Subject: Heavy-lift hexacopter with a winch

Hello,

Our crews deliver tools, sensors and medical boxes to places where nobody can land. We want a heavy-lift hexacopter that lowers its cargo on a line, and we would take 2,000 a year. Our permits are written for six-rotor aircraft.

It must carry 6 kg of payload, of which the lifting gear may take 1 kg. The hoist and its grab are to be rated for 6 kg, with 30 m of line, and a load must stay up if the hoist loses power. With full payload we need 12 minutes in the air. Ready to fly, without cargo, it may weigh 12 kg.

Set up, it must fit a circle 1.85 m across and stand under 800 mm high. A load 180 mm tall has to fit under the grab on the ground. In flight the line must be free to swing 45 degrees to either side. For transport it goes into a case of 700 x 650 x 650 mm inside. Loose parts may travel beside it, but the crew carries no tools.

Crews travel as airline passengers, so no battery may exceed 100 Wh, and batteries must change by hand. Our camera mounts clamp to two parallel 12 mm round bars, 155 mm apart; please provide them.

It works outdoors in dry weather up to 40 °C, and should survive a 3 g landing on level ground.

We aim at €4,500 per aircraft. You assemble small unmanned aircraft and have no composite lay-up shop. We can pay for moulds, but for none whose part is longer than 300 mm.

Regards,
Head of flight operations

---

**What the air time and the circle leave open**

With 6 kg of payload I aim at 15.5 kg at take-off, so 9.5 kg for the bare aircraft and 10.5 kg with a 1 kg winch. Hover then takes 15.5 x 9.81 / 6 = 25 N from each rotor. For control I want about twice that, so 50 N.

Six discs in a ring with some 27 mm between tips span about six blade radii plus 54 mm. A 610 mm propeller gives 1.88 m and breaks the 1.85 m limit. A 457 mm one needs about 17 % more power for the same lift. I take 533 mm, which spans 1.66 m.

My power budget for the loaded hover is 2,250 W. A 22.2 V, 4.5 Ah pack holds 99.9 Wh, just inside the airline limit. Six hold 599 Wh, and 85 % of that lasts 13.6 minutes. With the small propeller it would be 11.6, which misses.

Two packs in series give 44.4 V, and three such pairs work in parallel, so the hover draws 51 A instead of 101. They slide in radially between the arms, where a hand reaches each one.

**Six arms that must go into a case**

Arms folding sideways lose at once. Their pivots sit 163 mm apart round the hub and each arm is over 450 mm long, so they would overlap their neighbours and bar the pack mouths. Mine fold 90 degrees down, with the blades laid back along them. The folded aircraft measures about 600 x 545 x 545 mm.

Each arm turns on a 5 mm shoulder bolt low in its hinge mount. Full thrust gives 50 N x 0.415 m = 21 N m, which presses the socket's back against two ribs about 33 mm above the pivot with some 630 N. The lock never sees this. It is a cam on a quarter-turn knob that hooks the socket's tail and only stops the arm from dropping.

The hub is over 330 mm across, too big for our moulds. It becomes two routed 2 mm plates, 46 mm apart, held by six hinge mounts sawn from one extrusion. The same hinge kit serves all six places.

For plates and tubes the price decides. Carbon is stiffest and dearest. Aluminium tubes of the same sizes would add about 0.65 kg. I choose phenolic laminate, routed as sheet and sawn as wound tube, for all but the legs and their skids. The 28 x 1.5 mm arm tube sees 50 x 375 / 785 = 24 MPa at its socket. The cost is stiffness: at 7 GPa the tip rises about 11 mm at full thrust. The arm's own frequency should lie near 16 Hz, well under the rotors' 49 Hz in an unladen hover, but the flight controller must be tuned with that in mind.

**Rotors**

Each propeller needs 1.2 N m for its 50 N at 5,000 rpm. The outrunner gives 0.9 N m continuously and 1.8 at peak. A loaded hover scales to 3,560 rpm and about 0.6 N m. Two 696 bearings carry the shaft. Slots in the turned bell pull air through the pod, past the speed controller and the stator.

A one-piece propeller would need a 533 mm mould. Two hinged blades of 256 mm fit ours, and they fold. They are glass-filled nylon, and each turns on a 5 mm screw shoulder held on both sides, in hub and clamp plate.

Pods, bays and pack shells are moulded and root sockets die-cast; at 12,000 a year each, the tools pay.

**Legs in the way of the line, and of two arms**

The grab's closed tips hang 208 mm above the ground, so the 180 mm load fits. That sets a leg of 464 mm from pivot to skid, splayed 22 degrees. Left fixed, the skid would stop the line at under 40 degrees. The legs therefore swing up 64 degrees until they lie nearly level, above the point where the line leaves the reel.

A standard servo drives each leg through a 32 mm crank and a 41 mm link. I estimate the leg's weight at 1.2 N m when level. The linkage turns that into about 0.7 N m at the crank at the worst point, against 1.3 N m rated. Down, the crank stands 4 degrees past dead centre against stops, so a landing does not load the gears.

The legs stand under the two side arms, which cannot fold past them. Folding these two another way would need a second kind of arm. Instead the legs come off by hand: unhook the spring, turn one lever once, draw the tube out.

A 3 g landing puts 10.5 x 9.81 x 3 / 2 = 155 N on each leg, or 228 N with 6 kg fixed to the bars. The leg tube then sees about 38 or 56 MPa at its socket. The skid rests on its end cushions and sees 77 x 234 / 296 = 61 MPa beside the tee, or 90 with 6 kg fixed to the bars. I count on about 100 MPa for phenolic tube, so a landing on one skid tip, which doubles the load, could break it. Leg and skid tubes are therefore 6061-T6 aluminium: 2 x 90 = 180 MPa against its 240, or 190 with the aircraft at 11.4 kg. That costs 0.23 kg. Raised, the metal legs lie close under the two radio aerials, so the radio's range must be tested with them.

**The hoist**

The 12 mm payload rails are the customer's two bars, and the winch hangs from them on four screws. A drum with a 16 mm core holds 32 m of 0.7 mm line at 27 mm diameter. On the full drum 6 kg needs 59 N x 13.5 mm = 0.80 N m. The worm gearmotor is rated 0.85, and the grab's own weight and friction could use up the difference. So its pulley has 18 teeth to the drum's 20, which gives 0.85 x 20 / 18 = 0.94 N m at the drum, at a tenth less speed.

A spur gearmotor would waste less power but needs a brake, with its mass and wiring. The worm is sold as self-locking, and nothing between it and the drum can slip. The 9 mm belt bears 270 N against 2 N m / 8.6 mm = 233 N at the motor's peak. The driver limits the hoist to 100 N. A self-reversing screw lays the line evenly.

Scissor tongs close under the load and open when it is set down, so they need no wires down the line.

**Leads, building and service**

Pack leads run in the ducts between bays to a round power board. From there each arm has a fuse and a plug, and its leads pass through the hinge into the tube, where a coil gives the slack for folding. Stators, magnets, servos, the flight controller, the radio, plugs and bearings are bought. The winch has its own battery. Under the lid it would sit behind four screws, so it stands outside on the case's front lip, held by a hook-and-loop strap and plugged into a socket beside it.

We build from the lower plate up: mounts, boards, rails and leg drives, then arms, bays and upper plate, then cover and masts. Legs, winch, packs and blades go on last. To change an arm, the cover, the upper plate and the bay at the bolt's head come off before its plug and pivot bolt. The winch comes off after four screws.

**Check against the brief**

- Payload 6 kg: met by calculation; 300 N of thrust against 160 N of weight at 11.4 + 4.9 = 16.3 kg. Lifting gear of 1 kg: missed by about 0.1 kg, which leaves 4.9 kg of cargo under the winch. Would you accept that, less what the tongs' latch will weigh?
- Hoist 6 kg: to be tested. On a full drum the load alone takes 0.80 of the 0.94 N m, and the grab's own weight and friction must stay within the rest. Grab 6 kg: not shown; its jaws, links and rivets need a strength sum and a proof load. Line of 30 m: met.
- Load held without power: not shown yet. The worm must hold 0.80 x 18 / 20 = 0.72 N m, and vibration can make it creep. Its lead angle and friction must be checked, and 6 kg hung on it unpowered with the rotors running; if it creeps, the motor needs a brake.
- Air time 12 minutes: to be tested. I calculate 13.6 at 15.5 kg, and about 12.5 if the aircraft comes out at 11.4 kg instead of 10.5.
- Mass 12 kg: to be weighed on the first build. I aim at 10.5 kg, but the sum of the pieces comes to about 11.4, and the tongs' latch comes on top.
- Circle 1.85 m: met, 1.66 m. Height 800 mm: met, about 720 mm.
- 180 mm under the grab: met, 208 mm. Swing of 45 degrees: met with the legs up.
- Case: met, about 600 x 545 x 545 mm with the legs off; they travel beside it. No tools: met, since arm knobs, mast collars and leg levers turn by hand.
- Batteries under 100 Wh: met, 99.9 Wh. Changed by hand: met, with latches on the six flight packs, and a strap and a plug on the winch's small battery.
- Bars: met, 12 mm and 155 mm apart.
- Moulded parts under 300 mm: met; the blade is longest at 256 mm.
- 3 g landing and 40 °C: to be tested.
- €4,500: not costed; every piece must be priced at 2,000 aircraft a year before release. Phenolic laminate, one hinge kit and standard servos serve it.

Two weak spots remain. The tongs have no latch, so they need about 1 kg to stay shut, and a load that catches on something and goes slack can drop. They must get a latch that holds on a slack line and opens only at the pilot's radio command; its drive and weight are still to be worked out. And taking the legs off adds a step to every packing.

**Loads that drop**

Holding a load on a slack line is missed: the latch is not in the model that follows, and its lack holds up the release for any flight.

design.py (build123d, millimetres) builds the pieces and their assembly, and ends with product, the parts list, where each made piece names the folder of its shop programs. Its other words: bodies: what moves as one, the first standing still; joins: how the copies of a body hold; joints: a tree, each at 0 in the pose drawn; stops: copies that meet at the end of a range; loops: pins that close a linkage; couples: gears, screws, belts and cables; followers: pushed along until they touch; springs: their two ends; cables: drawn only; order: each copy with the way it comes from, and how far; show: about six seconds of the product at work; carries: the load of its use; yearly: how many are made in a year; spec: the ratings, loads, sizes and flows of such a product; drives: what moves each axis; tools: tool points with their payload; balances: it walks, flies, swims or balances; unit: two parts of one bought reducer or screw; tolerances: datums, sizes and fits that matter, by piece. Part 1 of 5:

FILE: design.py
"""Folding heavy-lift hexacopter with retracting legs, six battery packs and a winch with scissor tongs."""
import math
from functools import cache
from itertools import combinations

from build123d import *


DRAFT, DIE_DRAFT, PRESS, LEAD_IN = 0.6, 1.5, 0.01, 0.5
PITCH = {2.5: 0.45, 3: 0.5, 4: 0.7, 5: 0.8, 6: 1}
M3_CLEAR, M3_CLOSE, PRESS_NUT_HOLE, SLIT, NEAR_LUG, FAR_LUG = 3.4, 3.2, 4.2, 1.6, 4.2, 5.3
PIN_D, PIN_EYE = 5, 5.05  # arms, blades and leg links turn on the ground shoulders of screws with M4 ends
BLIND_D, BLIND_HOLE = 3.2, 3.3  # blind rivets

# ---- Centre frame: two plates with six hinge mounts and six bays between them
PLATE_T, LOWER_Z, FRAME_GAP = 2, 496, 46
FLOOR_Z = LOWER_Z + PLATE_T
ROOF_Z = FLOOR_Z + FRAME_GAP
DECK_Z = ROOF_Z + PLATE_T
LOBE_R, LOBE_HALF, NOTCH_R = 168, 22, 155.5
DECK_WINDOW, DECK_WINDOWS = (14, 40), [(-46, -5), (41, -5)]  # cable ways under the cover
FLOOR_WINDOW_R, FLOOR_WAY, FLOOR_WAY_AT = 108, 12, (-14, -14)

# ---- Arm hinge and lock
PIVOT_R, PIVOT_Z, RISE, FOLD = 163, 503.5, 8, 90
MOUNT_BACK, MOUNT_FRONT, MOUNT_HALF, MOUNT_WALL = 131, 170, 16.2, 3
MOUNT_WAY, MOUNT_WAY_Z = 16, 22  # for the leads
STOP_R, STOP_T, STOP_HALF = 152, 4, 6  # ribs that take the thrust and back the lock cam
MOUNT_SCREWS = [(x, y) for x in (134, 149) for y in (-18.5, 18.5)]
MOUNT_DOWELS, DOWEL_D, DOWEL_L = [(150, -12.5), (150, 12.5)], 2, 6  # they set each arm's direction
PIVOT_L, PIVOT_WASHER_T = 40, 1  # the bolt's shoulder reaches through both cheeks
LOCK_R, LOCK_TURN, LOCK_SHAFT, LOCK_FLATS = 142, 90, 5, 3.8
LOCK_KEY_R, LOCK_KEY_W, LOCK_KEY_ARC = 5.2, 2, (160, 200)
CAM_R, CAM_BORE, CAM_SPAN, CAM_WEB, CAM_H, CAM_PLAY, WAVE_GAP = 9.6, 6.5, 104, 2.6, 7.6, 0.1, 0.6
RAMP_CENTRE, RAMP_R, LUG_R = (1.9, -118), 7.4, 4.5  # the lip's ramp rises 1.5 in 46 degrees against the lug's round nose
CLICK_R, CLICK_HOLE, CLICK_D, CLICK_L, CLICK_BALL, CLICK_GAP = 12.5, 3, 5, 6, 4, 0.2  # a ball plunger in the knob clicks into the deck
TAIL_END, TAIL_HALF, TAIL_TOP, LUG_TOP = -14.8, 3.6, 32.9, 37.1  # on the root socket, from its pivot
KNOB_BACK, KNOB_FRONT, KNOB_H, KNOB_LIFT, KNOB_SEAT, KNOB_KEY = 10, 28, 13, 2, 5.5, 3

# ---- Arm, measured from its pivot along the tube
ARM_L, AXIS_UP, CANT = 415, 19, 3
ARM_D, TUBE_WALL = 28, 1.5
SOCKET_D, SOCKET_END, SOCKET_SEAT, SOCKET_WAY = 32, 40, 4, 22
RIVETS_X, POD_RIVET_X = (22, 33), -69
COIL_X, COIL_R, COIL_PITCH, COIL_TURNS = 60, 8, 70, 3  # the leads lie coiled in the tube: 48 mm to spare, of which a fold takes 22
AERIAL_X, AERIAL_DROP = 186, 93

# ---- Pod, measured from where the motor axis crosses the tube axis
POD_R, POD_WALL, POD_BOTTOM, POD_TOP, POD_DECK, POD_SEAM = 39, 2, -7, 13, 2.4, 8
CLAMP_D, CLAMP_END, CLAMP_SEAT, NECK_X = 33, -80, -56, -41
NECK = [(-54, 16.3, 16.3, 16.3), (-50.5, 15.7, 15.4, 14.8), (-47, 14.3, 13.3, 11), (-43.5, 13.2, 11.5, 7.7), (-40, 13.4, 10.9, 6.7), (-36.5, 15.4, 10.9, 6.7),
        (-33, 19.5, 10.9, 6.7)]  # place, half width, height above and below the axis
POD_LUG_HALF, POD_LUG_Z, POD_LUGS_X = 5, -18, (-75, -66)
LENS_W, LENS_TOP, LENS_FOOT, GRILLE_T = 12, 2.5, 33.5, 2
CLAMP_POINT, CLAMP_POINT_HALF = -86, 8  # the clamp's sides run out in points
POD_POST_R, ESC_HALF, ESC_R, PCB_T, PAD_T, SPREADER_T = 32.5, 27, 36.2, 1.6, 0.5, 1.5
AIR_R, AIR_D, MOTOR_PCD, MOTOR_FOOT_R = 26.5, 12, 32, 20
LIMITER_D, LIMITER_FLANGE, LIMITER_FLANGE_T = 5, 8, 0.8  # flanged sleeves take the motor screws' preload past the nylon
CAN_D, CAN_L, CAN_X, CAN_Y, CAN_PITCH, CAN_LEAD, CAN_LEAD_X = 8, 20, -9, 30.4, 3.5, 0.6, -11.5  # the bridge's two capacitors lie on the board's rim
LAMP_X, LAMP_Y, TONGUE_END, TONGUE_HALF, PRISM_TOP, PRISM_T = 30.9, 2, 34, 6, -1.2, 3  # two lamps under the board's tongue shine into a prism on the lens

# ---- Outrunner with a 60 x 10 stator
MOTOR_R, YOKE_BORE, YOKE_Z, YOKE_H, BELL_TOP = 35, 67, 21, 14, 41
STATOR_D, STATOR_BORE, STATOR_Z, STATOR_H, SLOTS, POLES = 60, 20, 23, 10, 24, 28
BELL_HOLLOW_R, BELL_HUB_R, BELL_SPIGOT_R, BELL_WEB = 31.5, 13, 4.3, 2.5
SHAFT_D, BEARING_D, BEARING_W, BOSS_TOP = 6, 15, 5, 34  # two 696 bearings
GROUND_D, BELL_BORE = SHAFT_D - 0.02, 5.95  # motor and drum shafts slide into their inner rings; the motor's is pressed into its bell
SHIM_T, SCORE_W, SCORE_DEPTH, SCORES_Z = 0.5, 0.8, 0.4, (18, 35.7)  # a fine groove runs round base and bell
CLIP_Z = POD_TOP - SHIM_T - 0.75

# ---- Propeller, 533 x 178
BLADE_PIVOT, HUB_T, HUB_POST_Y, ROOT_R, ROOT_T, WASHER_T, CAP_T = 20, 6.5, 8.5, 9, 4.4, 0.8, 2
BLADE_SHOULDER, BLADE_THREAD = 10, 4
BLADE_SUNK = BLADE_SHOULDER - CAP_T - ROOT_T - 2 * WASHER_T  # each blade screw's shoulder is let 2 into the hub
BLADE_Z = BELL_TOP + HUB_T + WASHER_T + ROOT_T / 2
CAP_Z = BLADE_Z + ROOT_T / 2 + WASHER_T
BLADE_START, BLADE_L = 3, 246.5
BLADE_SECTIONS = [  # at even steps from root to tip: leading edge, trailing edge, pitch angle, thickness, camber in per cent; 50 N and 1.2 N m at 5000 rpm
    (8, -8, 0, 3.8, 0), (10, -11.5, 4, 4.6, 0.5), (13, -21.5, 14, 4.5, 2.5), (15.6, -31.5, 19.5, 4.2, 4.5), (16.5, -34.5, 19.5, 4, 5.7), (16, -32, 17, 3.7, 6),
    (15, -28.8, 14.4, 3.4, 6), (14, -26.1, 12.5, 3.1, 6), (13.2, -23.9, 11.1, 2.8, 6), (12.4, -21.9, 10, 2.6, 6), (11.6, -20.1, 9.2, 2.4, 6), (10.8, -18.4, 8.4, 2.2, 6),
    (10, -16.9, 7.8, 2, 6), (9.1, -15.4, 7.3, 1.9, 6), (8.1, -14, 6.8, 1.7, 6), (6.8, -12.5, 6.4, 1.6, 6), (5, -11, 6, 1.4, 6)]
FOIL = ((0, 0), (0.08, 0.62), (0.3, 1), (0.55, 0.86), (0.8, 0.46), (1, 0))  # along the chord, and the share of the thickness there
BLADE_ROWS = [(BLADE_START + (BLADE_L - BLADE_START) * k / (len(BLADE_SECTIONS) - 1), *row) for k, row in enumerate(BLADE_SECTIONS)]
BLADE_LAND = 0.8  # blunt edges that the mould can fill
SHANK_LAND, SHANK_L = 3.6, 36  # the blade leaves its eye at nearly the eye's full section, and its edges thin out along the shank
ROTOR_ANGLES = (81, 81, 100, 85, 101, 98)

# ---- Bay and pack, measured from the middle of the aircraft
BAY_IN, BAY_HALF, BAY_WALL, BAY_FLOOR = 68.5, 34.2, 2.2, 1.5  # the walls of two bays form a duct that keeps the leads from the packs
MOUTH_IN, MOUTH_OUT, MOUTH_HALF, HEAD_SHIFT = 143, 166.5, 45.2, 5
BAY_BOLTS = [(112, -38.6), (112, 38.6)]
BAY_PEGS, PEG_D = [(139, -24), (139, 24)], 3
FUNNEL_W, FUNNEL_Z, NOSE_RUN, NOSE_SIDE, NOSE_RISE = 3, (5, 41), 4, 2.5, 2  # ribs in the mouth and the pack's chamfered nose take up 5.9 aside
CATCH_X, HOOK_TIP = 161.8, 46.8
CATCH_PLAY = 0.3  # a pack can be pushed this much past its latch before its plug bottoms
PACK_Z = FLOOR_Z + FRAME_GAP / 2
PACK_IN, PACK_HALF, PACK_H, PACK_WALL = 64, 33.8, 42.6, 1.4
HEAD_IN, HEAD_OUT, HEAD_HALF, FACE_W, FACE_T = 167, 191, 41, 94, 2
DIRECTOR_W, DIRECTOR_H, DIRECTOR_IN = 0.5, 0.4, 0.4  # ridges that start the melt of the pack's ultrasonic welds
BUTTON_Y, BUTTON_D, LAMPS_Y = 24.5, 14, (-23.5, -14, -4.5, 5)
PLUG_Y, PLUG_W, PLUG_H, CELL_T, CELLS_X = 40.5, 6.6, 22, 6, (69, 180)
SOCKET_FLANGE_T, SOCKET_SCREWS_Z = 4, (-14, 14)  # the bay's socket enters from the hub's side, and is screwed on through the mouth
BMS_W, BMS_H, BMS_GAP, BMS_RIDGE, BMS_RIDGE_T = 78.4, 39.6, 5, 1.8, 0.9  # the pack's board stands in a groove between two ridges of each shell

# ---- Cover: half of its rim, of its top and of the hollow beside the nose
COVER_H, COVER_SKIRT, COVER_WALL = 41, 8, 2
COVER_RIM = [(42, 92), (108, 42), (114, -5), (104, -48), (26, -122)]
COVER_TOP = [(27, 58), (57, 24), (55, -38), (20, -68)]
COVER_HOLLOW = [(124, -59), (78, -49), (54, -87), (29, -105), (29, -170), (124, -170)]
NOSE_HALF, NOSE_Y, NOSE_H = 25, -150, 13
COVER_SCREWS, COVER_BOSS_TOP = [(-100, -2), (100, -2), (-45, 78), (45, 78)], 19
PUCK_NOTCH = (66, 74)

# ---- Satellite masts
MAST_FRONT_Y, MAST_REAR = -124, (53, 101)
FOOT_SCREW_X, FOOT_T, FORK_HALF, FORK_TOP, MAST_PIVOT = 11, 3, 6, 14, 9
KNUCKLE_D, KNUCKLE_TOP, TONGUE_T, COLLAR_D, COLLAR_H = 10, 38, 4, 13, 16
COLLAR_SKIRT, COLLAR_SKIRT_D = 4, 10.2  # unthreaded, so that it passes over the tongue
ROD_D, ROD_SEAT, TRAY_Z, TRAY_D, TRAY_T = 6, 22, 143, 62, 4
ROD_WALL, ROD_L, SLEEVES_Z = 1.5, TRAY_Z + TRAY_T / 2 - ROD_SEAT, (62, 108)

# ---- Rails; the payload pair are the usual 12 mm tubes, 155 apart
RAIL_D, RAIL_X, RAIL_Z, RAIL_L, RAIL_POST_Y = 12, 77.5, 440, 294, 129
GEAR_RAIL_X, GEAR_RAIL_Z, GEAR_RAIL_L, GEAR_POST_Y = 100, 476, 246, 105
CLAMP_L, CLAMP_SEAT_Z, CLAMP_SCREW_Z, CLAMP_HALF = 14, 13, -11, 5
CROSSBAR_Y, CROSSBAR_T, RAIL_WALL, POST_D, POST_WALL = -108, 4, 2, 10, 3
SHORT_POST = LOWER_Z - GEAR_RAIL_Z - CLAMP_SEAT_Z
LONG_POST = LOWER_Z - RAIL_Z - CLAMP_SEAT_Z

# ---- Retracting leg; places are (x, z) on the right-hand side
LEG_PIVOT, LEG_L, SPLAY = (98, 444.2), 464, 22
LEG_D, SKID_D, SKID_L, CUSHION_D = 25, 18, 530, 28
LEG_SOCKET = (33, 38, 78)  # top, seat of the tube, mouth
LEG_BORE = LEG_D + 0.2  # in socket and tee: the drawn tube strays 0.1, and the slit clamps take up the rest
FORK_EYE, FORK_DEPTH, FORK_RUN_OUT, FORK_INNER, FORK_WEB, FORK_WEB_X = 11.6, 23, 50, 8.4, 3.5, 15  # the fork deepens with its bending moment, and runs out along the cup
TEE_MOUTH, TEE_SEAT, TEE_HALF = -46, -13, 28
LEG_TUBE_L = LEG_L + TEE_SEAT - LEG_SOCKET[1]
LINK_PIN = (50, -7)  # along the leg, and out from it
SERVO_AXIS, CRANK_L, CRANK_ANGLE, CRANK_TURN, CRANK_W = (150, 456), 32, 233, 125, 10
KNEE_HALF, CRANK_T, LINK_T, TIE_L, TIE_D, KNEE_D, KNEE_WAIST = 16, 4, 3, 48, 6, 8, 11
PIN_L, PIN_SUNK = 5, 1.8  # the link screws' shoulders are let into cranks and socket
CRANK_EYE, CRANK_HUB, HUB_END, BUSH_D, BUSH_FLANGE, BUSH_L = 13, 10, 10.7, 12, 18, 4  # each crank turns in a bush in its plate
SPLINE_TEETH, SPLINE_D, SPLINE_ROOT, SERVO_BOSS, SERVO_TIP = 25, 5.9, 5.4, 1, -3  # the standard servo's output, 4 long
TAIL_L, TAIL_W, DETENT_R, DETENT_SPOT, DETENT_SPOT_AT, DETENT_AT = 15.5, 6, 15, 5, 18, 13.9  # the down-lock on the idler crank
DETENT_D, DETENT_L, DETENT_BALL, DETENT_GAP, DETENT_NUT_SHANK = 6, 14, 3.5, 0.15, 8.7  # its ball plunger
SERVO_EARS = [(x, y) for x in (-34, 14) for y in (-5, 5)]  # the standard servo's 48 x 10, from its output
SERVO_POST_L, SERVO_EAR_T = 12, 2.5
BLOCK_X, BLOCK_L, BLOCK_Z, BLOCK_SCREW = 133, 24, 475, (144.5, 7)
BLOCK_SIDE_SCREWS = [(BLOCK_X + 12, BLOCK_Z + 5), (BLOCK_X + 20, BLOCK_Z + 5)]
BUFFER_D, BUFFER_L, BUFFER_STUD, BUFFER_Y, BUFFER_Z = 8, 10, 5, 11, 5  # the folded side arm's webs rest on two buffers on the block's end
SPRING_COLLAR_S, SPRING_OUT, CLIP_L = 240, 21, 36
SPRING_HOOK_TIP, SPRING_HOOK_BACK, SPRING_HOOK_L = 3, 5, 17  # the open hook that lifts off the knee bar
LEG_LEVER_HUB, LEG_LEVER_REACH, LEG_LEVER_TURN = 17, 18, 360  # the leg's quick release: at any angle its lever clears the socket's ring and the link
LEG_PULL = 450  # drawn this far, the leg is out of the side arm's sweep

# ---- Winch; it hangs under the rails, and comes off with four screws
WINCH_Y, CASE_HALF, CASE_FLANGE, CASE_D, CASE_Z, SHEET_T, BEND_R = 65, 68, 88.5, 110, 403, 1.5, 2
CASE_H, LID_H = RAIL_Z - CLAMP_SEAT_Z - CASE_Z, 51.5
CASE_CLAMP_Y, CASE_LIP = 30, 20
LID_SCREW_Y, LID_SCREW_Z, LID_TAB_HALF, LID_SIDE_Z = 20, 12, 30, 19
REEL_Z, REEL_R, REEL_FOOT, REEL_SCREW_Y, IDLE_CHEEK_T, BELT_CHEEK_T = 375, 30, 23, 17.5, 8, 17.5
REEL_RODS_R, REEL_RODS, BRIDGE_END = 24.5, (155, 217, 340), 116
ROD_SPIGOT_D, ROD_SPIGOT_L, ROD_SEAT_D = 4.97, 2.5, 5  # the ends of the two rods dowel the cheeks to each other
GEAR_CAP_H, GEAR_CAP_WALL, GEAR_CAP_SEAT, PORT_ANGLE, NUT_WAY = 6.5, 1.5, 4.5, 231, 12
DRUM_HALF, DRUM_CORE, DRUM_FLANGE, WOUND_D, LINE_X = 23.5, 16, 36, 27, 18
MODULE, PINION_TEETH, IDLER_TEETH, GEAR_W, GEAR_HUB, GEAR_PLAY, BACKLASH, IDLER_PIN = 0.5, 18, 28, 3, 4.5, 0.25, 0.06, 3
IDLER_WASHER_T, IDLER_LIFT = 0.5, 0.3  # the idler runs on a thrust washer, which holds its face and its gate's vestige off the cheek
LEVEL_ANGLE, LEVEL_D, LEVEL_LEAD, JOURNAL_D, JOURNAL_L = 262, 5, 3, 4, 4  # the level wind's screw
GUIDE_T, GUIDE_LOW, GUIDE_BACK, GUIDE_PLAY, ROD_PLAY, EYE_D, EYE_L = 8, -29.5, 7, 0.2, 0.5, 4, 14
SPINDLE_X, SPINDLE_D, SPINDLE_FLATS, PULLEY_FLATS, SPINDLE_END, SPINDLE_WASHER_T = 30.3, 5, 3.85, 4, 47.5, 1  # the drum's pulley sits on two flats, in the belt's pocket
BELT_CENTRES, PULLEY_D, DRUM_PULLEY_D, PULLEY_W, DRUM_PULLEY_W, BELT_POCKET = 51, 16.5, 18.4, 11, 9.4, 26
PULLEY_TEETH = (18, 20)  # GT3 teeth of 3 mm pitch, on motor and drum
BELT_W = 9  # it bears 270 N, against 242 at the gearmotor's peak
PULLEY_HUB_D, PULLEY_HUB_L, PULLEY_SCREW_L = 16, 6, 5  # the motor's pulley has its set screw in a hub beside the teeth
BELT_X = SPINDLE_X + DRUM_PULLEY_W / 2
SPINDLE_WASHER_X = SPINDLE_X + DRUM_PULLEY_W
PULLEY_SCREW_Z = (PULLEY_W + PULLEY_HUB_L) / 2
BRACKET_X, GEARBOX_HOLES, BELT_TAKE_UP, SHAFT_WAY = 27, [(-13, -11), (13, 11)], 2, 9
BRACKET_W, BRACKET_FEET, BELT_WAY = 60, [(16, -24), (16, 24)], (BELT_W + 3, 24)
WINCH_BATTERY, WINCH_BATTERY_X, BATTERY_STRAP = (68, 28, 23), 34, (16, 1)  # outside the front wall, on the case's lip, where a hand reaches it
SWITCH_X, SWITCH_DROP, SWITCH_HOLE = -45, 17, (19.2, 12.9)  # in the rear wall
CHARGE_X, CHARGE_DROP, CHARGE_HOLE, CHARGE_SCREWS = -16.5, 35, (16, 8.5), 25  # for an XT60 panel socket
PADDLE_AT, PADDLE_HOLE = (43, 12), 8.2  # the aerial's stud in the right wall
DRUM_PIN_D, DRUM_PIN_L, DRUM_PIN_Z = 2.5, 14, 14  # it drives the drum, and the line's end is tucked through its bore
DRUM_SEAT, DRUM_SHOULDER = 13 - PRESS, 11  # two 686 bearings
WEIGHT_Z, WEIGHT_D, WEIGHT_H, WEIGHT_BORE, STRAP_L, TONG_T = 299, 25, 21, 2.5, 12, 3
WEIGHT_EYE, WEIGHT_RIVET, WEIGHT_END = -2.3, -8, -12.6  # down its stem; the line comes down the bore and is tied through the eye
TONG_DROP, TONG_TAIL, TONG_SHUT, TONG_PLAY = 14, (21, 10), 45, 0.3
STOP_PIN_R, STOP_PIN_AT, STOP_PIN_D, STOP_PIN_L, STOP_EAR_R = 8, 127, 2.5, 14, 3  # each jaw's pin meets the other's shoulder or ear
TONG_WIRE, TONG_COIL_D, TONG_TURNS, TONG_PITCH, TONG_PRELOAD, TONG_SLEEVE = 0.9, 6.9, 5.5, 0.95, 40, (5, 6.5)  # the opening spring, behind the jaws

# ---- Boards and avionics
PDB_R, PDB_POST_R, PDB_POST_ANGLES, POST_KEEP_OUT = 57, 35, (30, 150, 210, 330), 13
GEAR_BOARD, GEAR_BOARD_Y, GEAR_BOARD_HOLES = (84, 44), -58, [(-33, 2), (33, 2)]
LEAD_HOLE, PACK_LEAD, ARM_LEAD, SIGNAL_LEAD = 3.75, 4.4, 3.5, 1.6  # silicone leads of 4 mm2 for 50 A and 2.5 mm2 for 25 A; all signal cores as one lead
PDB_LAND_R, PDB_LAND_ANGLES, PDB_PLUG_R, PDB_SIGNAL_R = 52.5, (24, 36), 38, 23
PLUG_PINS, PLUG_PIN_HOLE, SOCKET_H, ARM_PLUG_H = [(PDB_PLUG_R, -2.5), (PDB_PLUG_R, 2.5)], 1.8, 4.5, 15  # XT30
PDB_MODULE_LAND, PDB_GEAR_LAND, PDB_SIGNAL_LAND = (10, -5), (-7, -9), (-5, 8)
BMS_CELL_LANDS, BMS_PLUG_LANDS = [(29, 14), (-29, -14), (-14, 15.5)], [(39.5, 7.5), (39.5, -7.5), (35, -15.5)]
ESC_LANDS, ESC_PHASE_PITCH, ESC_PHASE_Y = [(-23, -6), (-23, 6), (-15, -8)], 12.5, 23
GEAR_FEED_LAND, GEAR_SERVO_LAND = (0, -17), (32, 15)
IMU_Y, IMU_X, DAMPER_H, DAMPERS = -54, 19, 4, [(x, y) for x in (-32, 32) for y in (-11, 11)]

UP = (Align.CENTER, Align.CENTER, Align.MIN)
X, Y, Z = Vector(1, 0, 0), Vector(0, 1, 0), Vector(0, 0, 1)
SUB, CUT_TO = Mode.SUBTRACT, Mode.INTERSECT


def polar(r, angle):
    return r * math.cos(math.radians(angle)), r * math.sin(math.radians(angle))


def turned_by(point, angle):
    c, s = polar(1, angle)
    return point[0] * c - point[1] * s, point[0] * s + point[1] * c


def plus(a, b):
    return tuple(p + q for p, q in zip(a, b))


def heading(a, b):
    return math.degrees(math.atan2(b[1] - a[1], b[0] - a[0]))


def lean(height, angle=DRAFT):
    return height * math.tan(math.radians(angle))


def aim(at, along):
    """A place whose z axis points along a direction."""
    return Plane(origin=at, z_dir=along).location


LINK_FOOT = plus(LEG_PIVOT, turned_by(LINK_PIN, SPLAY - 90))
KNEE = plus(SERVO_AXIS, polar(CRANK_L, CRANK_ANGLE))  # 4 degrees past dead centre, so that a landing presses it on its stops
LINK_L = math.dist(LINK_FOOT, KNEE)
SERVO_POSTS = [plus(SERVO_AXIS, ear) for ear in SERVO_EARS[::3]]  # two holes, diagonally; a third post would meet the link
CRANK_TAPER = math.degrees(math.asin((CRANK_EYE - CRANK_W) / 2 / CRANK_L))
CRANK_STOP = plus(SERVO_AXIS, turned_by((18, -(CRANK_EYE + TIE_D) / 2), CRANK_ANGLE + CRANK_TAPER))
DOWN_LOCK = plus(SERVO_AXIS, polar(DETENT_R, CRANK_ANGLE + 180 + DETENT_AT))
CLIP_EYE = plus(LEG_PIVOT, turned_by((SPRING_COLLAR_S - CLIP_L, SPRING_OUT), SPLAY - 90))
SPRING_L = math.dist(KNEE, CLIP_EYE)
POD_POSTS = [polar(POD_POST_R, 45 + 90 * k) for k in range(4)]
MOTOR_SCREWS = [polar(MOTOR_PCD / 2, 45 + 90 * k) for k in range(4)]
AIR_HOLES = [polar(AIR_R, 90 * k) for k in range(4)]
ROD_PLACES = [polar(REEL_RODS_R, a) for a in REEL_RODS]
IDLER_AXIS, LEVEL_AXIS = (polar(k * MODULE * (PINION_TEETH + IDLER_TEETH) / 2, LEVEL_ANGLE) for k in (1, 2))
PDB_HOLES = [polar(PDB_POST_R, a) for a in PDB_POST_ANGLES]
PDB_PACK_LANDS = [polar(PDB_LAND_R, a) for a in PDB_LAND_ANGLES]


# ---------------------------------------------------------------- features that many pieces share
def outline(points, radius=0, plane=Plane.XY):
    """A polygon on a plane, its corners rounded."""
    area = sum(a[0] * b[1] - a[1] * b[0] for a, b in zip(points, [*points[1:], points[0]]))
    with BuildSketch(plane) as sketch:
        Polygon(*(points if area > 0 else points[::-1]), align=None)
        if radius:
            fillet(sketch.vertices(), radius)
    return sketch.sketch


def mirrored(half):
    """A whole outline from the half of it that has y > 0."""
    return [*half, *[(x, -y) for x, y in reversed(half)]]


def spin(points, mode=Mode.ADD):
    """Revolves a profile of (radius, z) about z."""
    revolve(outline(points, plane=Plane.XZ), Axis.Z, mode=mode)


def spin_x(points, mode=Mode.ADD):
    """Revolves a profile of (x, radius) about x."""
    revolve(outline(points), Axis.X, mode=mode)


def block(x0, x1, y0, y1, z0, z1, mode=Mode.ADD):
    with Locations(((x0 + x1) / 2, (y0 + y1) / 2, (z0 + z1) / 2)):
        Box(abs(x1 - x0), abs(y1 - y0), abs(z1 - z0), mode=mode)


def drafted(x0, x1, y0, y1, z0, z1, angle=DRAFT, radius=0, mode=Mode.ADD):
    """A block that narrows from z0 toward z1."""
    base = outline([(x0, y0), (x1, y0), (x1, y1), (x0, y1)], radius, Plane.XY.offset(z0))
    extrude(base, abs(z1 - z0), dir=(0, 0, math.copysign(1, z1 - z0)), taper=angle, mode=mode)


def pegs(places, d, z0, z1, angle=0, mode=Mode.ADD):
    """Round posts or holes, d across at z0, that narrow toward z1."""
    with Locations(*[aim((x, y, z0), (0, 0, z1 - z0)) for x, y in places]):
        if angle:
            Cone(d / 2, d / 2 - lean(abs(z1 - z0), angle), abs(z1 - z0), align=UP, mode=mode)
        else:
            Cylinder(d / 2, abs(z1 - z0), align=UP, mode=mode)


def hole(at, along, d, depth, **more):
    return {"at": tuple(at), "along": tuple(along), "d": d, "depth": depth, **more}


def reamed(at, along, d, depth, **more):
    return hole(at, along, round(d - 0.2, 1), depth, ream=d, **more)


def tapped(at, along, size, length, depth=None):
    return hole(at, along, size - PITCH[size], depth or length + 3 * PITCH[size], tap=size, tap_depth=length)


def drill(holes):
    """Cuts drilled, reamed and tapped holes, each with the drill's point."""
    for h in holes:
        r = h.get("ream", h["d"]) / 2
        top = [(h["tap"] / 2, 0), (h["tap"] / 2, h["tap_depth"]), (r, h["tap_depth"])] if "tap" in h else [(r, 0)]
        if "countersink" in h:
            top = [(h["countersink"] / 2, 0), (r, h["countersink"] / 2 - r)]
        with BuildPart(mode=Mode.PRIVATE) as tool:
            spin([(0, 0), *top, (r, h["depth"]), (0, h["depth"] + 0.6 * r)])
        add(aim(h["at"], h["along"]) * tool.part, mode=SUB)


def tube(d, wall, length, holes=()):
    with BuildPart() as piece:
        with BuildSketch():
            Circle(d / 2)
            Circle(d / 2 - wall, mode=SUB)
        extrude(amount=length)
        drill(holes)
    return piece.part


def strap(length, width, thickness, *bores):
    """A flat link along x with an eye at each end."""
    with BuildPart() as piece:
        with BuildSketch():
            with Locations((length / 2, 0)):
                SlotCenterToCenter(length, width)
            for x, d in zip((0, length), bores):
                with Locations((x, 0)):
                    Circle(d / 2, mode=SUB)
        extrude(amount=thickness)
    return piece.part


# ---------------------------------------------------------------- centre frame
def six_times(points):
    return [turned_by(p, 60 * k) for k in range(6) for p in points]


def both_sides(x, y):
    return [(sx * x, sy * y) for sx in (1, -1) for sy in (-1, 1)]


MOUNT_HOLES, BAY_HOLES = six_times(MOUNT_SCREWS), six_times([turned_by(p, 30) for p in BAY_BOLTS])
REAR_FOOT_SCREWS = [(side * MAST_REAR[0] + dx, MAST_REAR[1]) for side in (1, -1) for dx in (-FOOT_SCREW_X, FOOT_SCREW_X)]
GEAR_BOARD_SCREWS = [(x, GEAR_BOARD_Y - y) for x, y in GEAR_BOARD_HOLES]
BLOCK_TOP_SCREWS = both_sides(*BLOCK_SCREW)


def make_upper_plate():
    edge, flank = MOUTH_IN - 0.3, MOUTH_HALF + BAY_WALL + 0.6
    lobe = [turned_by((edge, HEAD_SHIFT + flank), -30), turned_by((edge + 14, HEAD_SHIFT + flank), -30), (LOBE_R, -LOBE_HALF),
            (LOBE_R, LOBE_HALF), turned_by((edge + 14, HEAD_SHIFT - flank), 30), turned_by((edge, HEAD_SHIFT - flank), 30)]
    with BuildPart() as plate:
        with BuildSketch():
            add(outline(six_times(lobe), 2.2))
            with Locations(*DECK_WINDOWS):
                RectangleRounded(*DECK_WINDOW, 5, mode=SUB)
            with PolarLocations(LOCK_R, 6):  # the knob's key runs in this slot and ends its turn
                SlotArc(Edge.make_circle(LOCK_KEY_R, start_angle=LOCK_KEY_ARC[0] + 1.5, end_angle=LOCK_KEY_ARC[1] + LOCK_TURN - 1.5), LOCK_KEY_W + 0.4, mode=SUB)
        extrude(amount=PLATE_T)
        pegs(MOUNT_HOLES + BAY_HOLES + REAR_FOOT_SCREWS, M3_CLEAR, 0, PLATE_T, mode=SUB)
        pegs(six_times([(LOCK_R, 0)]), LOCK_SHAFT + 0.2, 0, PLATE_T, mode=SUB)
        pegs(six_times([(LOCK_R + CLICK_R, 0)]), CLICK_HOLE, 0, PLATE_T, mode=SUB)
        pegs(COVER_SCREWS, PRESS_NUT_HOLE, 0, PLATE_T, mode=SUB)
    return plate.part


def make_lower_plate():
    corner = turned_by((MOUTH_OUT, -HEAD_SHIFT - MOUTH_HALF - BAY_WALL), 30)
    notch = mirrored([(NOTCH_R, MOUNT_HALF + 0.5), (corner[0], MOUNT_HALF + 0.5), corner])
    with BuildPart() as plate:
        with BuildSketch():
            add(outline(six_times(notch[3:] + notch[:3]), 2.2))
            with PolarLocations(FLOOR_WINDOW_R, 6, 30):
                RectangleRounded(44, 40, 8, mode=SUB)
            with Locations(FLOOR_WAY_AT):
                Circle(FLOOR_WAY / 2, mode=SUB)
        extrude(amount=PLATE_T)
        posts = both_sides(RAIL_X, RAIL_POST_Y) + both_sides(GEAR_RAIL_X, GEAR_POST_Y)
        pegs(MOUNT_HOLES + posts + PDB_HOLES + GEAR_BOARD_SCREWS, M3_CLEAR, 0, PLATE_T, mode=SUB)
        pegs(BAY_HOLES + BLOCK_TOP_SCREWS, PRESS_NUT_HOLE, 0, PLATE_T, mode=SUB)
        pegs(six_times(MOUNT_DOWELS), DOWEL_D + 0.05, 0, PLATE_T, mode=SUB)
        pegs(six_times([turned_by(p, 30) for p in BAY_PEGS]), PEG_D + 0.2, 0, PLATE_T, mode=SUB)
    return plate.part


MOUNT_END_HOLES = [tapped((x, y, z), way, 3, 7.5) for z, way in ((FRAME_GAP, -Z), (0, Z)) for x, y in MOUNT_SCREWS]
DOWEL_HOLES = [reamed((x, y, 0), Z, DOWEL_D, DOWEL_L) for x, y in MOUNT_DOWELS]
MOUNT_CROSS_HOLES = [reamed((PIVOT_R, MOUNT_HALF + MOUNT_WALL, PIVOT_Z - FLOOR_Z), -Y, PIN_D + 0.02, 41, countersink=PIN_D + 2 * LEAD_IN),
                     hole((MOUNT_BACK, 0, MOUNT_WAY_Z), X, MOUNT_WAY, 4)]


def mount_section():
    inner, outer = MOUNT_HALF, MOUNT_HALF + MOUNT_WALL
    half = [(MOUNT_BACK, outer), (MOUNT_FRONT, outer), (MOUNT_FRONT, inner + 1), (MOUNT_FRONT - 2, inner), (STOP_R, inner), (STOP_R, STOP_HALF),
            (STOP_R - STOP_T, STOP_HALF), (STOP_R - STOP_T, inner), (MOUNT_BACK + MOUNT_WALL, inner)]
    with BuildSketch() as section:
        add(outline(mirrored(half), 0.5))
        with Locations((LOCK_R, 0)):
            Circle(CAM_R + CAM_PLAY, mode=SUB)
        with Locations((MOUNT_BACK + MOUNT_WALL / 2, 0)):  # the cam's seat is in the ribs only
            Rectangle(MOUNT_WALL, 2 * inner)
        with Locations(*MOUNT_SCREWS):
            Circle(3.3)
    return section.sketch


def make_hinge_mount():
    with BuildPart() as mount:
        extrude(mount_section(), FRAME_GAP, dir=Z)
        drill(MOUNT_END_HOLES + DOWEL_HOLES + MOUNT_CROSS_HOLES)
    return mount.part


CLICK_SEAT = CLICK_GAP + 1 - KNOB_LIFT  # the plunger's collar bears here


def make_lock_knob():
    """It rides on a round boss, clear of the screw heads. Shut, its plunger holds it with 0.1 N m, which is 4 N at its tip."""
    with BuildPart() as knob:
        extrude(outline(mirrored([(-KNOB_BACK, 4.6), (-4, 6.8), (KNOB_FRONT, 8.4)])), 4.4, dir=Z, taper=2)
        drafted(-KNOB_BACK + 0.4, KNOB_FRONT - 0.4, -4.2, 4.2, 0, KNOB_H, 1, 1.5)
        pegs([(0, 0)], 13.2, 0, -KNOB_LIFT, 2)
        for x in range(-6, KNOB_FRONT - 2, 5):  # finger ribs
            drafted(x - 0.8, x + 0.8, -4.9, 4.9, 4, KNOB_H - 1, 1)
        for x0, x1, floor in ((-8, -4, 2), (4.4, 8.6, 2), (10, 16.4, KNOB_SEAT + 0.5), (17.8, 25.8, 2)):
            drafted(x0, x1, -2.5, 2.5, KNOB_H, floor, 1, mode=SUB)
        pegs([(CLICK_R, 0)], CLICK_D + 2.6, 0, CLICK_SEAT, 2)
        pegs([(CLICK_R, 0)], CLICK_D - 0.05, CLICK_SEAT, CLICK_SEAT + CLICK_L - 0.7, mode=SUB)
        pegs([(0, 0)], 5.2, KNOB_H, KNOB_SEAT, 1, SUB)
        pegs([(0, 0)], 2.7, KNOB_SEAT, 0, mode=SUB)
        with BuildSketch(Plane.XY.offset(-KNOB_LIFT)):
            Circle(LOCK_SHAFT / 2 + 0.02)
            Rectangle(LOCK_SHAFT + 1, LOCK_FLATS + 0.1, mode=CUT_TO)
        extrude(amount=KNOB_LIFT + KNOB_KEY, mode=SUB)
        with BuildSketch(Plane.XY.offset(-KNOB_LIFT)):
            SlotArc(Edge.make_circle(LOCK_KEY_R, start_angle=LOCK_KEY_ARC[0], end_angle=LOCK_KEY_ARC[1]), LOCK_KEY_W)
        extrude(amount=-1.7)
    return knob.part


CAM_TOP = WAVE_GAP + PLATE_T + KNOB_LIFT + KNOB_KEY
CAM_HOLES = [tapped((0, 0, CAM_TOP), -Z, 2.5, 6.5)]


def make_lock_cam(machined=True):
    """Its lip turns behind the root socket's lug, 35 mm above the pivot, and passes the arm's weight to the mount's ribs"""
    slope = RISE + DIE_DRAFT
    with BuildPart() as cam:
        spin([(0, 0), (CAM_R, 0), (CAM_R - lean(CAM_H, 1), -CAM_H), (CAM_BORE, -CAM_H), (CAM_BORE - lean(CAM_H - CAM_WEB, slope), -CAM_WEB), (0, -CAM_WEB)])
        extrude(outline([(0, 0), polar(2 * CAM_R, -CAM_SPAN / 2), polar(2 * CAM_R, CAM_SPAN / 2)]), CAM_H, dir=-Z, taper=DIE_DRAFT, mode=CUT_TO)
        pegs([polar(*RAMP_CENTRE)], 2 * RAMP_R, -CAM_H, -CAM_WEB, slope, SUB)  # the ramp draws the arm up, tight against the ribs
        pegs([(0, 0)], 10.2, 0, -CAM_WEB, DIE_DRAFT)
        pegs([(0, 0)], LOCK_SHAFT, 0, CAM_TOP, DRAFT)
        for side in (1, -1):
            flat = [(side * LOCK_FLATS / 2, CAM_TOP - 5.1), (side * 4, CAM_TOP - 5.1), (side * 4, CAM_TOP), (side * (LOCK_FLATS / 2 - 0.06), CAM_TOP)]
            extrude(outline(flat, plane=Plane.YZ), 4, both=True, mode=SUB)
        drill(CAM_HOLES if machined else [])
    return cam.part

# ---------------------------------------------------------------- bays and packs
def bay_opening():
    """The mouth with its four ribs, which lead the pack in, and the ways through its back for the pack, the socket and its screws."""
    with BuildPart() as room:
        with BuildSketch(Plane.YZ.offset(MOUTH_IN + BAY_WALL)):
            with Locations((HEAD_SHIFT, FRAME_GAP / 2)):
                Rectangle(2 * MOUTH_HALF, FRAME_GAP - 2 * BAY_FLOOR)
        extrude(amount=MOUTH_OUT - MOUTH_IN, taper=-DRAFT)
        for side in (1, -1):
            for z in FUNNEL_Z:
                ends = ((MOUTH_IN + BAY_WALL, BAY_HALF, 1.1), (MOUTH_OUT - 0.5, BAY_HALF + FUNNEL_W, 0.8))
                loft([outline([(side * y, z - t), (side * 60, z - t), (side * 60, z + t), (side * y, z + t)], plane=Plane.YZ.offset(x)) for x, y, t in ends], mode=SUB)
        block(MOUTH_IN - 0.5, MOUTH_IN + 3, -BAY_HALF, BAY_HALF, BAY_FLOOR, FRAME_GAP - BAY_FLOOR)
        block(MOUTH_IN - 0.5, MOUTH_IN + 3, PLUG_Y - PLUG_W / 2 - 0.05, PLUG_Y + PLUG_W / 2 + 0.05, (FRAME_GAP - PLUG_H) / 2 - 0.05, (FRAME_GAP + PLUG_H) / 2 + 0.05)
        with Locations(*[aim((MOUTH_IN - 0.5, PLUG_Y, FRAME_GAP / 2 + z), X) for z in SOCKET_SCREWS_Z]):
            Cylinder(1.4, 3.5, align=UP)
    return room.part


def bay_window(side):
    """The pack's latch drops into it."""
    with BuildPart() as window:
        block(CATCH_X - 7, CATCH_X, HEAD_SHIFT + side * (MOUTH_HALF - 0.5), HEAD_SHIFT + side * (MOUTH_HALF + 4), 12, FRAME_GAP - 12)
    return window.part


def make_bay():
    left, right = HEAD_SHIFT - MOUTH_HALF - BAY_WALL - 0.2, HEAD_SHIFT + MOUTH_HALF + BAY_WALL + 0.2
    with BuildPart() as bay:
        drafted(MOUTH_IN, MOUTH_OUT, left, right, 0, FRAME_GAP, radius=2.4)
        block(BAY_IN + 1, MOUTH_IN + 1, -BAY_HALF - 1, BAY_HALF + 1, 0, BAY_FLOOR)
        block(BAY_IN + 8, MOUTH_IN - 8, -BAY_HALF + 8, BAY_HALF - 8, 0, BAY_FLOOR, SUB)
        for side, (x, y) in zip((-1, 1), BAY_BOLTS):
            drafted(BAY_IN, MOUTH_IN + 1.5, *sorted((side * BAY_HALF, side * (BAY_HALF + BAY_WALL))), 0, FRAME_GAP)
            drafted(x - 4, x + 4, *sorted((side * (BAY_HALF + 0.1), y + side * 4)), 0, FRAME_GAP, radius=1.5)
        pegs(BAY_BOLTS, M3_CLEAR + 2 * lean(FRAME_GAP), FRAME_GAP, 0, DRAFT, SUB)
        pegs(BAY_PEGS, PEG_D, 0, 0.2 - PLATE_T, 3)
        rib_top = FRAME_GAP + PLATE_T - 0.2
        for x in (MOUTH_IN + 1.4 + 4.14 * k for k in range(6)):  # ribs round the number field
            block(x - 0.6, x + 0.6, left + 2.5, right - 2.5, FRAME_GAP, rib_top)
        for y in (-43.8, -28, -12, 12, 28, 43.8):
            block(MOUTH_IN + 1, MOUTH_OUT - 1, HEAD_SHIFT + y - 0.6, HEAD_SHIFT + y + 0.6, FRAME_GAP, rib_top)
        block(MOUTH_IN + 2, MOUTH_OUT - 6.2, HEAD_SHIFT - 11.4, HEAD_SHIFT + 11.4, FRAME_GAP, rib_top, SUB)
        add([bay_opening(), bay_window(1), bay_window(-1)], mode=SUB)
    return bay.part


def pack_body(inset=0.0, front=HEAD_OUT):
    """The upper half of the pack, or of the room in it."""
    half, low, high = PACK_HALF - inset, HEAD_SHIFT - HEAD_HALF + inset, HEAD_SHIFT + HEAD_HALF - inset
    back, step, top = PACK_IN + inset, HEAD_IN + inset, PACK_H / 2 - inset
    run = NOSE_RUN - 0.7 * inset
    side, rise = (size * run / NOSE_RUN for size in (NOSE_SIDE, NOSE_RISE))
    plan = [(back, side - half), (back + run, -half), (step, -half), (step, low), (front, low), (front, high), (step, high), (step, half), (back + run, half), (back, half - side)]
    with BuildPart() as body:
        extrude(outline(plan), top, dir=Z, taper=DRAFT)
        extrude(outline([(back, top - rise), (back + run, top), (back, top)], plane=Plane.XZ), PACK_HALF, both=True, mode=SUB)
    return body.part


@cache
def half_shell():
    latch = [(HEAD_OUT, HEAD_HALF - 1), (HEAD_OUT, 46.5), (HEAD_IN + 1.5, 46.5), (HEAD_IN, 45), (CATCH_X, 45), (CATCH_X, HOOK_TIP),
             (CATCH_X - 1, HOOK_TIP), (CATCH_X - 5, 44.6), (CATCH_X - 5, 43.4), (HEAD_IN + 0.6, 43.4), (HEAD_IN + 2.1, 44.9), (HEAD_OUT - 3, 44.9), (HEAD_OUT - 3, HEAD_HALF - 1)]
    with BuildPart() as shell:
        add(pack_body())
        add(pack_body(PACK_WALL, HEAD_OUT + 2), mode=SUB)
        for side in (1, -1):  # springy latches with ribbed grips
            extrude(outline([(x, HEAD_SHIFT + side * y) for x, y in latch]), 10, dir=Z, taper=DRAFT)
            for x in range(HEAD_IN + 3, HEAD_OUT - 5, 3):
                drafted(x, x + 1.5, *sorted((HEAD_SHIFT + side * 45.5, HEAD_SHIFT + side * 47.3)), 0, 9.5)
        notch = mirrored([(0, PLUG_W / 2 + 0.15), (PLUG_H / 2 + 0.05, PLUG_W / 2 + 0.03)])
        extrude(outline([(PLUG_Y + y, z) for z, y in notch], plane=Plane.YZ.offset(HEAD_IN - 1)), 3, dir=X, mode=SUB)
        for x in (HEAD_OUT - BMS_GAP + 0.05, HEAD_OUT - BMS_GAP - PCB_T - 0.05 - BMS_RIDGE_T):
            drafted(x, x + BMS_RIDGE_T, HEAD_SHIFT - BMS_W / 2 + 3, HEAD_SHIFT + BMS_W / 2 - 3, PACK_H / 2 - PACK_WALL, PACK_H / 2 - PACK_WALL - BMS_RIDGE, 2)
        for field in ([(76, -26), (146, -26), (76, 20)], [(154, 26), (84, 26), (154, -20)]):  # shallow fields
            extrude(outline(field, 3, Plane.XY.offset(PACK_H / 2)), 0.3, dir=-Z, mode=SUB)
    return shell.part


def seam(play=0.0):
    """The tongue that locates the shells on each other for the weld"""
    half = PACK_HALF - 0.8 + play
    with BuildPart() as tongue:
        block(PACK_IN + NOSE_RUN + 1 - play, HEAD_IN - 2 + play, -half, half, 0, 1 + 2 * play)
        block(PACK_IN + 0.8 - play, HEAD_IN - 2, NOSE_SIDE + 2 - half, half - NOSE_SIDE - 2, 0, 1 + 2 * play)
        add(pack_body(PACK_WALL + play), mode=SUB)
    return tongue.part


def energy_directors(runs, up):
    """A ridge along each run on z = 0. It is drawn as moulded, into the piece that it melts against."""
    for a, b in runs:
        end = Plane(origin=a, x_dir=up, z_dir=Vector(b) - Vector(a))
        extrude(outline([(0, -DIRECTOR_W / 2), (DIRECTOR_H, 0), (0, DIRECTOR_W / 2)], plane=end), math.dist(a, b), dir=end.z_dir)


def make_upper_shell():
    with BuildPart() as shell:
        add(half_shell())
        add(seam(0.05), mode=SUB)
        for y in (-16, 0, 16):  # vents for a gassing cell, under the deck
            block(PACK_IN + 6, PACK_IN + 7.4, y - 5, y + 5, PACK_H / 2 - PACK_WALL, PACK_H / 2, SUB)
    return shell.part


def make_lower_shell():
    back, half, head = PACK_IN + DIRECTOR_IN, PACK_HALF - DIRECTOR_IN, HEAD_HALF - DIRECTOR_IN
    flanks = [((PACK_IN + NOSE_RUN + 1, side * half), (HEAD_IN, side * half)) for side in (1, -1)]
    cheeks = [((HEAD_IN + 1, HEAD_SHIFT + side * head), (HEAD_OUT - 1, HEAD_SHIFT + side * head)) for side in (1, -1)]
    with BuildPart() as shell:
        add([mirror(half_shell(), Plane.XY, mode=Mode.PRIVATE), seam()])
        energy_directors([((back, NOSE_SIDE - half), (back, half - NOSE_SIDE)), *flanks, *cheeks], Z)
    return shell.part


def keys(gap=0.0):
    with BuildSketch() as shapes:
        with Locations((BUTTON_Y, 0)):
            Circle(BUTTON_D / 2 + gap)
        with Locations(*[(y, 0) for y in LAMPS_Y]):
            SlotOverall(11 + 2 * gap, 1.8 + 2 * gap, rotation=90)
    return shapes.sketch


def make_pack_face():
    with BuildPart() as face:
        with BuildSketch():
            with Locations((HEAD_SHIFT, 0)):
                RectangleRounded(FACE_W, PACK_H, 2)
        extrude(amount=FACE_T)
        chamfer(face.edges().group_by(Axis.Z)[-1], 1)
        with BuildSketch():  # lip that locates it in the shells
            with Locations((HEAD_SHIFT, 0)):
                Rectangle(2 * (HEAD_HALF - PACK_WALL) - 0.6, PACK_H - 2 * PACK_WALL - 0.2)
                Rectangle(2 * (HEAD_HALF - PACK_WALL) - 2.8, PACK_H - 2 * PACK_WALL - 2.4, mode=SUB)
        extrude(amount=-1.5)
        x, y = HEAD_HALF - PACK_WALL / 2, (PACK_H - PACK_WALL) / 2  # the middle of the shells' walls
        energy_directors([run for side in (1, -1) for run in (((HEAD_SHIFT - x + 1, side * y), (HEAD_SHIFT + x - 1, side * y)),
                                                              ((HEAD_SHIFT + side * x, 1 - y), (HEAD_SHIFT + side * x, y - 1)))], -Z)
        extrude(keys(0.15), FACE_T, dir=Z, mode=SUB)
    return face.part


def make_keymat():
    """Button and four light pipes in one clear silicone mat, which stands on the board."""
    with BuildPart() as mat:
        drafted(LAMPS_Y[0] - 5, BUTTON_Y + 10, -9.5, 9.5, 0, -BMS_GAP, 0, 2)
        drafted(LAMPS_Y[0] - 3.8, BUTTON_Y + 8.8, -8.3, 8.3, -1, -BMS_GAP, 0, 1, SUB)
        extrude(keys(), FACE_T + 0.2, dir=Z)
        with Locations((BUTTON_Y, 0, FACE_T + 0.2)):
            Torus(4.6, 0.5, mode=SUB)
        pegs([(BUTTON_Y, 0)], 3, -1, -2.2)
    return mat.part


def make_cells():
    """Six pouch cells on the shell's floor, with room above them to swell by a tenth"""
    floor = PACK_WALL - PACK_H / 2 + 0.05
    with BuildPart() as cells:
        block(*CELLS_X, -31.5, 31.5, floor, floor + 6 * CELL_T)
        for k in range(1, 6):
            for side in (1, -1):
                block(PACK_IN, HEAD_OUT, side * 30, side * 32, floor + k * CELL_T - 0.4, floor + k * CELL_T + 0.4, SUB)
    return cells.part


def make_pack_plug():
    """Not drawn inside; its flanges lie on both sides of the shells' wall"""
    with BuildPart() as plug:
        block(HEAD_IN - 1.2, HEAD_IN + 6, PLUG_Y - PLUG_W / 2, PLUG_Y + PLUG_W / 2, -PLUG_H / 2, PLUG_H / 2)
        for x in (HEAD_IN - 1.2, HEAD_IN + PACK_WALL + 0.2):
            block(x, x + 1.2, PLUG_Y - PLUG_W / 2, PLUG_Y + PLUG_W / 2, -PLUG_H / 2 - 2, PLUG_H / 2 + 2)
        block(HEAD_IN - 9, HEAD_IN, PLUG_Y - 1.5, PLUG_Y + 1.5, -9, 9)
    return plug.part


SOCKET_TIP = HEAD_IN - 1.2 - CATCH_PLAY


def make_bay_socket():
    """Its flange, with two threaded inserts, lies on the back of the bay's wall, on the side of its leads"""
    with BuildPart() as socket:
        block(MOUTH_IN, SOCKET_TIP, PLUG_Y - PLUG_W / 2, PLUG_Y + PLUG_W / 2, -PLUG_H / 2, PLUG_H / 2)
        block(MOUTH_IN - SOCKET_FLANGE_T, MOUTH_IN, PLUG_Y - PLUG_W / 2, PLUG_Y + PLUG_W / 2, SOCKET_SCREWS_Z[0] - 3, SOCKET_SCREWS_Z[1] + 3)
        with Locations(*[aim((MOUTH_IN, PLUG_Y, z), -X) for z in SOCKET_SCREWS_Z]):
            Cylinder(1.25, SOCKET_FLANGE_T, align=UP, mode=SUB)
        block(HEAD_IN - 9.5, HEAD_IN, PLUG_Y - 1.55, PLUG_Y + 1.55, -9.05, 9.05, SUB)
    return socket.part


def make_pack_board():
    with BuildPart() as board:
        drafted(HEAD_SHIFT - BMS_W / 2, HEAD_SHIFT + BMS_W / 2, -BMS_H / 2, BMS_H / 2, 0, PCB_T, 0)
        pegs(BMS_CELL_LANDS[:2] + BMS_PLUG_LANDS[:2], LEAD_HOLE, 0, PCB_T, mode=SUB)
    return board.part


def make_power_board():
    with BuildPart() as board:
        Cylinder(PDB_R, PCB_T, align=UP)
        pegs(PDB_HOLES, 3.2, 0, PCB_T, mode=SUB)
        pegs(six_times([turned_by(p, 30) for p in PDB_PACK_LANDS]), LEAD_HOLE, 0, PCB_T, mode=SUB)
        pegs(six_times(PLUG_PINS), PLUG_PIN_HOLE, 0, PCB_T, mode=SUB)
    return board.part


def keyed_plan(length, width):
    """The outline of an XT plug along y: one end is chamfered, so that it goes in one way round only."""
    a, b = length / 2, width / 2
    return outline([(b, a), (-b, a), (-b, 0.6 * b - a), (-0.4 * b, -a), (0.4 * b, -a), (b, 0.6 * b - a)])


def make_arm_socket():
    with BuildPart() as socket:
        extrude(keyed_plan(10.2, 5.2), SOCKET_H, dir=Z)
        extrude(keyed_plan(8.8, 3.8), SOCKET_H + 6, dir=Z)
        pegs([(0, y) for x, y in PLUG_PINS], PLUG_PIN_HOLE - 0.1, 0, -PCB_T - 1)
    return socket.part


def make_arm_plug():
    with BuildPart() as plug:
        extrude(keyed_plan(10.2, 5.2), ARM_PLUG_H - SOCKET_H, dir=Z)
        extrude(keyed_plan(8.8, 3.8), 6.1, dir=Z, mode=SUB)
    return plug.part


def make_gear_board():
    with BuildPart() as board:
        Box(*GEAR_BOARD, PCB_T, align=UP)
        pegs(GEAR_BOARD_HOLES, 3.2, 0, PCB_T, mode=SUB)
    return board.part


# ---------------------------------------------------------------- cover and masts
def faceted(half, inset):
    """The convex body on these corners and their mirror images, with every facet but the floor moved in."""
    corners = [Vector(side * x, y, z) for x, y, z in half for side in (1, -1)]
    facets = {}
    for a, b, c in combinations(corners, 3):
        normal = (b - a).cross(c - a)
        for n in (normal.normalized(), -normal.normalized()) if normal.length > 1 else ():
            if n.Z > -0.5 and all((p - a).dot(n) < 0.001 for p in corners):
                facets[tuple(round(v, 4) for v in n)] = Plane(origin=a - n * inset, z_dir=n)
    with BuildPart() as body:
        Box(400, 400, 60, align=UP)
        for facet in facets.values():
            split(bisect_by=facet, keep=Keep.BOTTOM)
    return body.part


@cache
def cover_body(inset=0.0):
    dome = [(x, y, 0) for x, y in COVER_RIM] + [(0.99 * x, 0.99 * y, COVER_SKIRT) for x, y in COVER_RIM] + [(x, y, COVER_H) for x, y in COVER_TOP]
    nose = [(NOSE_HALF + 1, -95, 0), (NOSE_HALF + 1, NOSE_Y + 6, 0), (NOSE_HALF - 5, NOSE_Y, 0), (NOSE_HALF - 5.4, NOSE_Y + 0.4, 4),
            (NOSE_HALF - 5, NOSE_Y + 13, NOSE_H), (NOSE_HALF - 3, -95, NOSE_H)]
    with BuildPart() as body:
        add(faceted(dome, inset))
        for side in (1, -1):
            with BuildSketch() as hollow:
                add(outline([(side * x, y) for x, y in COVER_HOLLOW]))
                if inset:
                    offset(amount=inset, kind=Kind.INTERSECTION)
            extrude(hollow.sketch, COVER_H, dir=Z, taper=-12, mode=SUB)
        add(faceted(nose, inset))
    return body.part


@cache
def cover_vents():
    """Slots beside the nose, in the nose and at the back, and the wells of the four screws."""
    a, b = COVER_HOLLOW[1:3]
    with BuildPart() as vents:
        for side in (1, -1):
            for k in range(5):
                x, y = (p + (q - p) * (0.22 + 0.14 * k) for p, q in zip(a, b))
                with BuildSketch(Plane.XY.offset(3)):
                    with Locations(Pos(side * (x - 2), y + 1.3) * Rot(0, 0, side * heading(b, a))):
                        Rectangle(3.4, 8)
                extrude(amount=COVER_H, taper=-DRAFT)
        for k in range(-3, 4):
            drafted(5.6 * k - 1.3, 5.6 * k + 1.3, 66, 85, 8, COVER_H + 1, -DRAFT)
        for k in range(-4, 5):
            drafted(4 * k - 0.9, 4 * k + 0.9, NOSE_Y + 3.5, NOSE_Y + 10.5, 2, COVER_H, -DRAFT)
        pegs(COVER_SCREWS, 7.6, COVER_H, COVER_WALL, DRAFT, Mode.ADD)
    return vents.part


def cover_notches():
    """Open to the rim: two for the rear pucks' cables and the aerial leads, one for the status light."""
    with BuildPart() as notches:
        for side in (1, -1):
            with BuildSketch():
                with Locations((side * PUCK_NOTCH[0], PUCK_NOTCH[1])):
                    Rectangle(10, 10, rotation=side * heading(*COVER_RIM[:2]))
            extrude(amount=5.5, taper=2)
        drafted(-12, 12, COVER_RIM[0][1] - 4, COVER_RIM[0][1] + 2, 0, 6, 2)
    return notches.part


def make_cover():
    with BuildPart() as cover:
        with BuildPart(mode=Mode.PRIVATE) as room:
            add(cover_body(COVER_WALL))
            pegs(COVER_SCREWS, 11, COVER_H, 0, DRAFT, SUB)
        add(cover_body())
        pegs(COVER_SCREWS, 10.6, COVER_SKIRT, COVER_BOSS_TOP, 1)  # raised rims round the screw wells
        add([room.part, cover_vents(), cover_notches()], mode=SUB)
        pegs(COVER_SCREWS, M3_CLEAR, 0, COVER_WALL, mode=SUB)
        pegs([(-FOOT_SCREW_X, MAST_FRONT_Y), (FOOT_SCREW_X, MAST_FRONT_Y)], M3_CLEAR, NOSE_H - COVER_WALL, NOSE_H, mode=SUB)
        pegs([(-12, MAST_FRONT_Y - 8.5)], 4.5, NOSE_H - COVER_WALL, NOSE_H, mode=SUB)
    return cover.part


FOOT_HOLES = [hole((FORK_HALF, 0, MAST_PIVOT), -X, 2.6, 2 * FORK_HALF + 1)]


def make_mast_foot(machined=True):
    """A fork; the mast stands against its back and lies down on the step toward +y."""
    gap = TONGUE_T / 2 + 0.05
    with BuildPart() as foot:
        with BuildSketch():
            SlotCenterToCenter(2 * FOOT_SCREW_X, 8)
        extrude(amount=FOOT_T, taper=1)
        fork = [(-FORK_HALF, -7.4), (FORK_HALF, -7.4), (FORK_HALF, 4.6), (gap, 4.6), (gap, -KNUCKLE_D / 2), (-gap, -KNUCKLE_D / 2), (-gap, 4.6), (-FORK_HALF, 4.6)]
        extrude(outline(fork), FORK_TOP, dir=Z, taper=DRAFT)
        drafted(-3, 3, -6, 7, 0, MAST_PIVOT - KNUCKLE_D / 2 - 0.05, 1)
        pegs([(-FOOT_SCREW_X, 0), (FOOT_SCREW_X, 0)], M3_CLEAR, 0, FOOT_T, mode=SUB)
        drill(FOOT_HOLES if machined else [])
    return foot.part


KNUCKLE_SHOULDER = MAST_PIVOT + 7.2
KNUCKLE_BORE = [hole((0, 0, KNUCKLE_TOP), -Z, ROD_D + 0.1, KNUCKLE_TOP - ROD_SEAT)]
KNUCKLE_HOLES = [hole((TONGUE_T / 2, 0, MAST_PIVOT), -X, 2.6, TONGUE_T + 1)]


def make_mast_knuckle(milled=True):
    """Threaded M10 x 1 for the lock collar."""
    r, low = KNUCKLE_D / 2, MAST_PIVOT - KNUCKLE_D / 2
    with BuildPart() as knuckle:
        spin([(0, low), (r, low), (r, KNUCKLE_TOP - 0.7), (r - 0.7, KNUCKLE_TOP), (0, KNUCKLE_TOP)])
        drill(KNUCKLE_BORE)
        if milled:
            for side in (1, -1):
                block(side * TONGUE_T / 2, side * r, -r, r, low, KNUCKLE_SHOULDER, SUB)
            with BuildSketch(Plane.YZ):
                with Locations((0, MAST_PIVOT)):
                    Rectangle(2 * KNUCKLE_D, KNUCKLE_D, align=(Align.CENTER, Align.MAX))
                    Circle(r, mode=SUB)
            extrude(amount=r, both=True, mode=SUB)
            drill(KNUCKLE_HOLES)
    return knuckle.part


def make_mast_collar():
    r, bore, skirt = COLLAR_D / 2, KNUCKLE_D / 2, COLLAR_SKIRT_D / 2
    with BuildPart() as collar:
        spin([(skirt, 0), (r - 0.3, 0), (r, 0.3), (r, COLLAR_H - 3), (r - 0.7, COLLAR_H), (bore, COLLAR_H), (bore, COLLAR_SKIRT), (skirt, COLLAR_SKIRT)])
    return collar.part


def make_mast_rod():
    return tube(ROD_D, ROD_WALL, ROD_L)
